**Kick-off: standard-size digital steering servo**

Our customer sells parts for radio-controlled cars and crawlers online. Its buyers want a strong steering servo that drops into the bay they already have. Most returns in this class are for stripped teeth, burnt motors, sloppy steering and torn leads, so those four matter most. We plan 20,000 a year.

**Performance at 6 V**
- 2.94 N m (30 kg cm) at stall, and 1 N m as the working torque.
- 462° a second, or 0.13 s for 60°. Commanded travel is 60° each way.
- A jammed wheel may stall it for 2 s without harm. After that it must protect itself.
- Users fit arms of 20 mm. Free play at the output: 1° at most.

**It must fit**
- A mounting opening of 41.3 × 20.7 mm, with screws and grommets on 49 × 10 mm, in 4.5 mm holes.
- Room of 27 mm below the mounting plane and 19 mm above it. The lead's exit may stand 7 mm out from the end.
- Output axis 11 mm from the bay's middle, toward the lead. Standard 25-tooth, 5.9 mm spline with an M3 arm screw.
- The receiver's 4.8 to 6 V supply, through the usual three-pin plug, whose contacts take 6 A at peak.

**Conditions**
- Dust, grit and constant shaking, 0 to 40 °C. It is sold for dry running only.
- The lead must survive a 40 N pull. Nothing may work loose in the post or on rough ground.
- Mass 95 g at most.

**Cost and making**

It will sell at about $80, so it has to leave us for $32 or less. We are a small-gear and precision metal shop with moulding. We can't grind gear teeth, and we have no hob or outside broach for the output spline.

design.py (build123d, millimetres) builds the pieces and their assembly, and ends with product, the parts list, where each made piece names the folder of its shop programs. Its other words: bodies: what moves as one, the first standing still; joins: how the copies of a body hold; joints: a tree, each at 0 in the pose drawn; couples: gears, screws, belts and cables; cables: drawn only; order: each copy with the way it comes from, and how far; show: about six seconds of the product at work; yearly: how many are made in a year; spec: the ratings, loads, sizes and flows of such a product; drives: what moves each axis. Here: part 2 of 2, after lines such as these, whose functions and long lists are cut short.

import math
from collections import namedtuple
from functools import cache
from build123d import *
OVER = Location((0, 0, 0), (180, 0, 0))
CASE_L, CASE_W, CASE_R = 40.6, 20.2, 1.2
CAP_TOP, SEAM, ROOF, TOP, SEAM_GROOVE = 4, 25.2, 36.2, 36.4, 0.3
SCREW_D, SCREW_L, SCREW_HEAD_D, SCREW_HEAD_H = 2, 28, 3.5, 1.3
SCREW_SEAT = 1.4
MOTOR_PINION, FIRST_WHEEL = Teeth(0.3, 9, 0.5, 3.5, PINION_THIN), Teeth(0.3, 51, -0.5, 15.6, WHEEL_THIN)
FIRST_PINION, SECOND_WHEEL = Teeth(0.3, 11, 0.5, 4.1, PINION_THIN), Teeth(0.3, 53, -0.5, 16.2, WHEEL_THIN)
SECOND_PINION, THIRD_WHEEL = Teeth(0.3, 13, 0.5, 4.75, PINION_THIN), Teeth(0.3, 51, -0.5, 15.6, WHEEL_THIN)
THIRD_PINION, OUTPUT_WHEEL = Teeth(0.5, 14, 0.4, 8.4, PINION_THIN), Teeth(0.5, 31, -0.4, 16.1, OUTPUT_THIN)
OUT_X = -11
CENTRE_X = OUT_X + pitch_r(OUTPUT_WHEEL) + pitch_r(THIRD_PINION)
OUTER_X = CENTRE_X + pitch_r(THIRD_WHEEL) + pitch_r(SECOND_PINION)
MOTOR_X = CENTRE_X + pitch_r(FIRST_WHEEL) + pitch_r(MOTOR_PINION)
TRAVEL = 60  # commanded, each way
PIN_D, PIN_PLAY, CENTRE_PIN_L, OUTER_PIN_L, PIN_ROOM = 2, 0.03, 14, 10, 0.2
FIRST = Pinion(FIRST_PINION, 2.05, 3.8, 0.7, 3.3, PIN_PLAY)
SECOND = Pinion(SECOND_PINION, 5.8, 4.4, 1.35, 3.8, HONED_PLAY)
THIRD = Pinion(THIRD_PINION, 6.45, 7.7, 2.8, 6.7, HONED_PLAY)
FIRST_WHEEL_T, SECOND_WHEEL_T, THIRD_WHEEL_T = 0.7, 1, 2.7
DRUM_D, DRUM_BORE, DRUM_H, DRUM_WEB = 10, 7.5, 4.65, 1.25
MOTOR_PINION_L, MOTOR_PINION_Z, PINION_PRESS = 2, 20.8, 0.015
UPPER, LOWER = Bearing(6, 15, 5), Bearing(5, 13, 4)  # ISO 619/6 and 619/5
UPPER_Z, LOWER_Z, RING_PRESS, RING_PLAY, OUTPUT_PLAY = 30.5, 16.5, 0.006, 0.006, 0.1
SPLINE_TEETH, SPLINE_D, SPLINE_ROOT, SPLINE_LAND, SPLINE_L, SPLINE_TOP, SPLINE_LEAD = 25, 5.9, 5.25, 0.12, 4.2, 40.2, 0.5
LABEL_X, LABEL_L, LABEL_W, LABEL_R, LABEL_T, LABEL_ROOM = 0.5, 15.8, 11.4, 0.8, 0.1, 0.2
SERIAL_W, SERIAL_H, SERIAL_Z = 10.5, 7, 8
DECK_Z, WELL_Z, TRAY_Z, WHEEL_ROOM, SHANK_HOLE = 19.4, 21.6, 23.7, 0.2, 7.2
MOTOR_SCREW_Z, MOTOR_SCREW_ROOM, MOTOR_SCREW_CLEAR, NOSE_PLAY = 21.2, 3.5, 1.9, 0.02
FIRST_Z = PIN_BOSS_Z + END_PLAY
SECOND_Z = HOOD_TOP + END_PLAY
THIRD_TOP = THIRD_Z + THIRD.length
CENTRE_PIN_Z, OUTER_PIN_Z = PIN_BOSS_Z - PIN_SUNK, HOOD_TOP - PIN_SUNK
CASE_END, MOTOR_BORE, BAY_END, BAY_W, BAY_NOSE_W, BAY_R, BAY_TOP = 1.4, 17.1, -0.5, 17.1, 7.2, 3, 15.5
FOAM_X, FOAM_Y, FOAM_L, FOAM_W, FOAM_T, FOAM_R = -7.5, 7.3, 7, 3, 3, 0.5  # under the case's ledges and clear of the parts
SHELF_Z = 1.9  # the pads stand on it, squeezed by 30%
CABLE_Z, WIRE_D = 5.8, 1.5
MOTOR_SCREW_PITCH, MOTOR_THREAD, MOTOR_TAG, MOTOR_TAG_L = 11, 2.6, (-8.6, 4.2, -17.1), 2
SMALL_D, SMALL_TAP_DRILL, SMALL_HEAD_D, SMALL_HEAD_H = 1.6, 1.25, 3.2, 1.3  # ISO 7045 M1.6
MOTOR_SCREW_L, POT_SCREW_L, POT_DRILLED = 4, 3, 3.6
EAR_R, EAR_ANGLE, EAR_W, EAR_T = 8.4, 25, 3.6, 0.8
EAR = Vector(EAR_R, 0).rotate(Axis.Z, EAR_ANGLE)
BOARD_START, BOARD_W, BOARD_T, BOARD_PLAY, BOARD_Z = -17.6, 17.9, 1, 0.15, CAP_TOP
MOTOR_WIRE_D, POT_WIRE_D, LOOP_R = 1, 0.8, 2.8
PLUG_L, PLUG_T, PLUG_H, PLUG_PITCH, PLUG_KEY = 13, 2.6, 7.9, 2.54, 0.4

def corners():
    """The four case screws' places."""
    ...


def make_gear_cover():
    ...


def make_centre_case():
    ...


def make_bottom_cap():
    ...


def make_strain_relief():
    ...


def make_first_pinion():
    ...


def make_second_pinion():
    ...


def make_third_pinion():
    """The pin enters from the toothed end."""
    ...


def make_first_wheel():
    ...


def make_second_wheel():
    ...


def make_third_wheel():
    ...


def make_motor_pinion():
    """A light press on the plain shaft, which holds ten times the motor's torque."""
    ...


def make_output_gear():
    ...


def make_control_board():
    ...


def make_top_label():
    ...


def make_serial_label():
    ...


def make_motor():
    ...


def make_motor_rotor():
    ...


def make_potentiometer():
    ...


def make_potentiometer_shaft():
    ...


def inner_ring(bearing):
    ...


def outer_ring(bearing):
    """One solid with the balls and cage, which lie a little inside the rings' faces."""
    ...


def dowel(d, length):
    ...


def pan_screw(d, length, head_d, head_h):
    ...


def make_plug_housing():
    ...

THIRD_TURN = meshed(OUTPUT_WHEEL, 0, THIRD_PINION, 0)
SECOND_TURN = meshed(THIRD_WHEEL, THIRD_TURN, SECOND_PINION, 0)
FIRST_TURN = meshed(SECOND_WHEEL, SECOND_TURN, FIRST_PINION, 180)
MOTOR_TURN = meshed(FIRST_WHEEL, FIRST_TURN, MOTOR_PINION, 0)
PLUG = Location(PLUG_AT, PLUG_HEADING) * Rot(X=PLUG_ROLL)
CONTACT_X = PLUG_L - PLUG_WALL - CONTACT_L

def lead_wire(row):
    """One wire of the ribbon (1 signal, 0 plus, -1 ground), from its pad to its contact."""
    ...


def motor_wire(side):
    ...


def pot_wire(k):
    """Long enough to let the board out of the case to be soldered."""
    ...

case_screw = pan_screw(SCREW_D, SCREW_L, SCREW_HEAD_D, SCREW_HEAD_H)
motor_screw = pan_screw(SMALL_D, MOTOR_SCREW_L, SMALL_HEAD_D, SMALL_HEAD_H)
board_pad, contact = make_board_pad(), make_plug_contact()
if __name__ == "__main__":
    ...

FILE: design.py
    assembly = Compound(children=[
        Location() * make_centre_case(),  # Centre case-1
        Location() * make_gear_cover(),  # Gear cover-1
        Location() * make_bottom_cap(),  # Bottom cap-1
        *[Location((x, y, SCREW_SEAT)) * OVER * case_screw for x, y in corners()],  # Case screw
        Location((OUT_X, 0, LOWER_Z)) * make_output_gear(),  # Output gear-1
        Location((OUT_X, 0, UPPER_Z)) * inner_ring(UPPER),  # Upper bearing inner ring-1
        Location((OUT_X, 0, UPPER_Z)) * outer_ring(UPPER),  # Upper bearing outer ring-1
        Location((OUT_X, 0, LOWER_Z)) * inner_ring(LOWER),  # Lower bearing inner ring-1
        Location((OUT_X, 0, LOWER_Z)) * outer_ring(LOWER),  # Lower bearing outer ring-1
        Location((CENTRE_X, 0, CENTRE_PIN_Z)) * dowel(PIN_D, CENTRE_PIN_L),  # Centre pin-1
        Location((OUTER_X, 0, OUTER_PIN_Z)) * dowel(PIN_D, OUTER_PIN_L),  # Outer pin-1
        Location((CENTRE_X, 0, THIRD_TOP), THIRD_TURN) * OVER * make_third_pinion(),  # Third pinion-1
        Location((CENTRE_X, 0, THIRD_TOP - THIRD.stub_l + THIRD_WHEEL_T), THIRD_TURN) * OVER * make_third_wheel(),  # Third wheel-1
        Location((OUTER_X, 0, SECOND_Z), SECOND_TURN) * make_second_pinion(),  # Second pinion-1
        Location((OUTER_X, 0, SECOND_Z + SECOND.stub_l - DRUM_H), SECOND_TURN) * make_second_wheel(),  # Second wheel-1
        Location((CENTRE_X, 0, FIRST_Z), FIRST_TURN) * make_first_pinion(),  # First pinion-1
        Location((CENTRE_X, 0, FIRST_Z + FIRST.stub_l - FIRST_WHEEL_T), FIRST_TURN) * make_first_wheel(),  # First wheel-1
        Location((MOTOR_X, 0, MOTOR_PINION_Z), MOTOR_TURN) * make_motor_pinion(),  # Motor pinion-1
        Location((MOTOR_X, 0, DECK_Z)) * make_motor(),  # Motor-1
        Location((MOTOR_X, 0, DECK_Z)) * make_motor_rotor(),  # Motor rotor-1
        *[Location((MOTOR_X, side * MOTOR_SCREW_PITCH / 2, MOTOR_SCREW_Z)) * motor_screw for side in (-1, 1)],  # Motor screw
        Location((OUT_X, 0, BAY_TOP)) * make_potentiometer(),  # Potentiometer-1
        Location((OUT_X, 0, BAY_TOP)) * make_potentiometer_shaft(),  # Potentiometer shaft-1
        Location((OUT_X + EAR.X, EAR.Y, BAY_TOP - EAR_T)) * OVER * pan_screw(SMALL_D, POT_SCREW_L, SMALL_HEAD_D, SMALL_HEAD_H),  # Potentiometer screw-1
        Location((0, 0, BOARD_Z)) * make_control_board(),  # Control board-1
        *[Location((FOAM_X, side * FOAM_Y, SHELF_Z)) * board_pad for side in (-1, 1)],  # Board pad
        Location((-CASE_L / 2, 0, CABLE_Z)) * make_strain_relief(),  # Strain relief-1
        Location((LABEL_X, 0, TOP - LABEL_T)) * make_top_label(),  # Top label-1
        Location(Plane.YZ.offset(CASE_L / 2)) * Location((0, SERIAL_Z, 0)) * make_serial_label(),  # Serial label-1
        PLUG * make_plug_housing(),  # Plug housing-1
        *[PLUG * Location((CONTACT_X, 0, row * PLUG_PITCH)) * contact for row in (1, 0, -1)],  # Plug contact
    ])

GEAR_STEEL, PINION_STEEL, LABEL_FILM = "case-hardening steel 16MnCr5", "alloy steel 42CrMo4", "PC"
MOTOR = "coreless DC motor 17 x 18, shaft 1.5, 6 V, 18800 rpm, 1 ohm, stall 18 mN m at 6 A"
POTENTIOMETER = "servo potentiometer 13 mm, 5k linear, 220 degrees, slit tab shaft"
UPPER_NAME, LOWER_NAME = "sealed ball bearing 619/6-2RS, 6 x 15 x 5, static rating 500 N or more", "open ball bearing 619/5, 5 x 13 x 4"
PLUG_NAME = "JR servo plug for 6 V DC supply and signal, 3 sockets at 2.54, gold crimp contacts, 3 A, 6 A peak"
UP, DOWN = [0, 0, 1], [0, 0, -1]


def gear(folder, steel=GEAR_STEEL):
    return {"folder": folder, "material": steel, "finish": "steel"}


def shaft(name, x):
    return {"name": name, "type": "hinge", "on": "case", "moves": name, "at": [x, 0, SEAM], "axis": UP}


def put(*copies, way=UP, travel=20):
    return {"put": list(copies), "from": way, "travel": travel}


product = {
    "name": "Digital coreless servo, standard size, 30 kg cm",
    "yearly": 20000,
    "pieces": {
        "Gear cover": {"folder": "gear_cover", "material": "aluminium A380", "finish": "#dddde0 paint"},
        "Centre case": {"folder": "centre_case", "material": "aluminium 6061-T6", "finish": "aluminium"},
        "Bottom cap": {"folder": "bottom_cap", "material": "PA6-GF30", "finish": "black plastic"},
        "Output gear": gear("output_gear"),
        "Third pinion": gear("third_pinion"),
        "Third wheel": gear("third_wheel"),
        "Second pinion": gear("second_pinion"),
        "Second wheel": gear("second_wheel"),
        "First pinion": gear("first_pinion"),
        "First wheel": gear("first_wheel"),
        "Motor pinion": gear("motor_pinion", PINION_STEEL),
        "Control board": {"folder": "control_board", "material": "FR4", "finish": "green plastic"},
        "Board pad": {"folder": "board_pad", "material": "foam", "finish": "dark grey plastic"},
        "Strain relief": {"folder": "strain_relief", "material": "rubber NBR", "finish": "black rubber"},
        "Top label": {"folder": "top_label", "material": LABEL_FILM, "finish": "#f6b12c plastic"},
        "Serial label": {"folder": "serial_label", "material": LABEL_FILM, "finish": "white plastic"},
        "Motor": {"bought": MOTOR, "material": "steel", "finish": "nickel", "grams": 18.5,
                  "threads": [{"male": False, "d": SMALL_D, "pitch": 0.35, "from": [0, y, 0], "to": [0, y, -MOTOR_THREAD]} for y in (-MOTOR_SCREW_PITCH / 2, MOTOR_SCREW_PITCH / 2)]},
        "Motor rotor": {"bought": MOTOR, "material": "copper", "finish": "copper", "grams": 3},
        "Potentiometer": {"bought": POTENTIOMETER, "material": "PBT-GF30", "finish": "#2b4f8f plastic", "grams": 1.3},
        "Potentiometer shaft": {"bought": POTENTIOMETER, "material": "brass", "finish": "brass", "grams": 0.2},
        "Upper bearing inner ring": {"bought": UPPER_NAME, "material": "bearing steel 100Cr6", "finish": "steel", "grams": 1},
        "Upper bearing outer ring": {"bought": UPPER_NAME, "material": "bearing steel 100Cr6", "finish": "steel", "grams": 2.9},
        "Lower bearing inner ring": {"bought": LOWER_NAME, "material": "bearing steel 100Cr6", "finish": "steel", "grams": 0.6},
        "Lower bearing outer ring": {"bought": LOWER_NAME, "material": "bearing steel 100Cr6", "finish": "steel", "grams": 1.6},
        "Centre pin": {"bought": "hardened dowel pin 2 m6 x 14, steel, DIN 6325", "material": "hardened steel", "finish": "steel", "grams": 0.34},
        "Outer pin": {"bought": "hardened dowel pin 2 m6 x 10, steel, DIN 6325", "material": "hardened steel", "finish": "steel", "grams": 0.25},
        "Case screw": {"bought": "pan head screw JIS B 1111 M2 x 28, cross recess", "material": "steel", "finish": "blackened steel", "grams": 0.7,
                       "threads": [{"male": True, "d": SCREW_D, "pitch": 0.4, "from": [0, 0, 8 - SCREW_L], "to": [0, 0, -SCREW_L]}]},
        "Motor screw": {"bought": "ISO7045 M1.6x4"},
        "Potentiometer screw": {"bought": "ISO7045 M1.6x3"},
        "Plug housing": {"bought": PLUG_NAME, "material": "PA6", "finish": "black plastic", "grams": 0.25},
        "Plug contact": {"bought": PLUG_NAME, "material": "phosphor bronze", "finish": "gold", "grams": 0.08},
    },
    "bodies": {
        "case": ["Centre case-1"],
        "output": ["Output gear-1", "Upper bearing inner ring-1", "Lower bearing inner ring-1", "Potentiometer shaft-1"],
        "third gear": ["Third pinion-1", "Third wheel-1"],
        "second gear": ["Second pinion-1", "Second wheel-1"],
        "first gear": ["First pinion-1", "First wheel-1"],
        "rotor": ["Motor rotor-1", "Motor pinion-1"],
    },
    # The gear pins are pressed down to the shoulders of their seats in the deck, before the motor goes in; the cover slides over them, and the output gear's journals into their bearings.
    # All seven screws are set with thread lock, which no join names
    "joins": [
        ["Upper bearing outer ring-1", "Gear cover-1", "press"],
        ["Lower bearing outer ring-1", "Centre case-1", "press"],
        ["Centre pin-1", "Centre case-1", "press"],
        ["Outer pin-1", "Centre case-1", "press"],
        ["Third wheel-1", "Third pinion-1", "press"],  # in all three, the stub's teeth carry the torque
        ["Second wheel-1", "Second pinion-1", "press"],
        ["First wheel-1", "First pinion-1", "press"],
        ["Motor pinion-1", "Motor rotor-1", "press"],
        ["Board pad-1", "Bottom cap-1", "glue"],
        ["Board pad-2", "Bottom cap-1", "glue"],
        ["Top label-1", "Gear cover-1", "glue"],
        ["Serial label-1", "Centre case-1", "glue"],
    ],
    "joints": [
        {**shaft("output", OUT_X), "range": [-TRAVEL, TRAVEL]},  # the controller's; forced by hand, it turns on to the ends of the stop lug's track
        shaft("third gear", CENTRE_X),
        shaft("second gear", OUTER_X),
        shaft("first gear", CENTRE_X),
        shaft("rotor", MOTOR_X),
    ],
    "couples": [
        {"follows": "third gear", "drive": "output", "ratio": -OUTPUT_WHEEL.count / THIRD_PINION.count, "between": ["Third pinion-1", "Output gear-1"]},
        {"follows": "second gear", "drive": "third gear", "ratio": -THIRD_WHEEL.count / SECOND_PINION.count, "between": ["Second pinion-1", "Third wheel-1"]},
        {"follows": "first gear", "drive": "second gear", "ratio": -SECOND_WHEEL.count / FIRST_PINION.count, "between": ["First pinion-1", "Second wheel-1"]},
        {"follows": "rotor", "drive": "first gear", "ratio": -FIRST_WHEEL.count / MOTOR_PINION.count, "between": ["Motor pinion-1", "First wheel-1"]},
    ],
    # Lead, plug, shunt and bridge add 0.1 ohm to the motor's 1: 5.45 A, and 16 mN m x 237 x 0.775 = 2.94 N m at stall.
    # With the gears' drag it runs at 18300 rpm: 462 degrees a second, or 0.13 s for 60.
    "drives": [{"joint": "output", "by": ["Motor-1", "Motor rotor-1"], "rated": 1, "peak": 2.94, "speed": 462, "brake": False}],
    # Supply: 4.8 to 6 V from the receiver, 5.45 A at stall, by the red and brown wires (22 AWG) to J1; unplugging it stops the drive.
    # 4 V, 10 mA: from regulator U2, for controller U1 and the potentiometer.
    # Motor: H-bridge Q1 to Q4 (10 A), by two wires (24 AWG) from J2. U1 reads its current on shunt R10 and holds it to 5.5 A: to reverse, it brakes first.
    # Overload: after 2 s of stall (50 K in the winding) U1 cuts the current to 1.85 A, and to 1.1 A while its own sensor, inside the case, reads over 70 C.
    # Potentiometer: three wires (30 AWG) from the pads of RV1, its wiper filtered into U1's 12-bit converter.
    # Command: the orange wire, from the receiver through Q7, which takes pulses from 1.5 V, to U1's timer. Position loop and limits are U1's firmware, which is loaded apart.
    # The wires are soldered to their pads and tags, crimped in the plug's contacts and bonded into the strain relief, which no join names
    "cables": [
        *[{"d": WIRE_D, "finish": colour, "through": lead_wire(row)} for row, colour in ((1, "#fb8a3c plastic"), (0, "#e01f2a plastic"), (-1, "#4a302c plastic"))],
        *[{"d": MOTOR_WIRE_D, "finish": colour, "through": motor_wire(side)} for side, colour in ((-1, "red plastic"), (1, "black plastic"))],
        *[{"d": POT_WIRE_D, "finish": colour, "through": pot_wire(k)} for k, colour in enumerate(("red plastic", "yellow plastic", "green plastic"))],
    ],
    "order": [
        put("Centre case-1"),
        put("Centre pin-1", "Outer pin-1"),
        put("Lower bearing inner ring-1", "Lower bearing outer ring-1", way=DOWN),
        {"group": "motor", "steps": [put("Motor-1", "Motor rotor-1"), put("Motor pinion-1")]},
        put("@motor", way=DOWN, travel=25),
        put("Motor screw-1", "Motor screw-2"),
        {"group": "first gear", "steps": [put("First wheel-1"), put("First pinion-1")]},
        put("@first gear"),
        {"group": "second gear", "steps": [put("Second wheel-1"), put("Second pinion-1")]},
        put("@second gear"),
        put("Output gear-1"),
        {"group": "third gear", "steps": [put("Third wheel-1"), put("Third pinion-1", way=DOWN)]},
        put("@third gear"),
        {"group": "cover", "steps": [put("Gear cover-1"), put("Upper bearing inner ring-1", "Upper bearing outer ring-1", way=DOWN)]},
        put("@cover"),
        put("Potentiometer-1", "Potentiometer shaft-1", way=DOWN),
        put("Potentiometer screw-1", way=DOWN),
        put("Strain relief-1", way=DOWN),
        put("Control board-1", way=DOWN),
        {"group": "cap", "steps": [put("Bottom cap-1"), put("Board pad-1", "Board pad-2")]},
        put("@cap", way=DOWN),
        put(*[f"Case screw-{n}" for n in range(1, 5)], way=DOWN, travel=32),
        put("Top label-1"),
        put("Serial label-1", way=[1, 0, 0]),
        put("Plug housing-1", "Plug contact-1", "Plug contact-2", "Plug contact-3"),
    ],
    "show": [
        {"move": {"output": TRAVEL}, "seconds": 1.2},
        {"move": {"output": -TRAVEL}, "seconds": 2},
        {"move": {"output": TRAVEL / 2}, "seconds": 1.6},
        {"move": {"output": 0}, "seconds": 1},
    ],
    # Watts and load are a stall's, which lasts 2 s at most; at the rated 1 N m it draws 11 W
    "spec": {"size": [None, None, SPLINE_TOP], "grams": 85, "volts": 6, "watts": 33, "loads": [{"joint": "output", "newton_metres": 2.94}]},
}
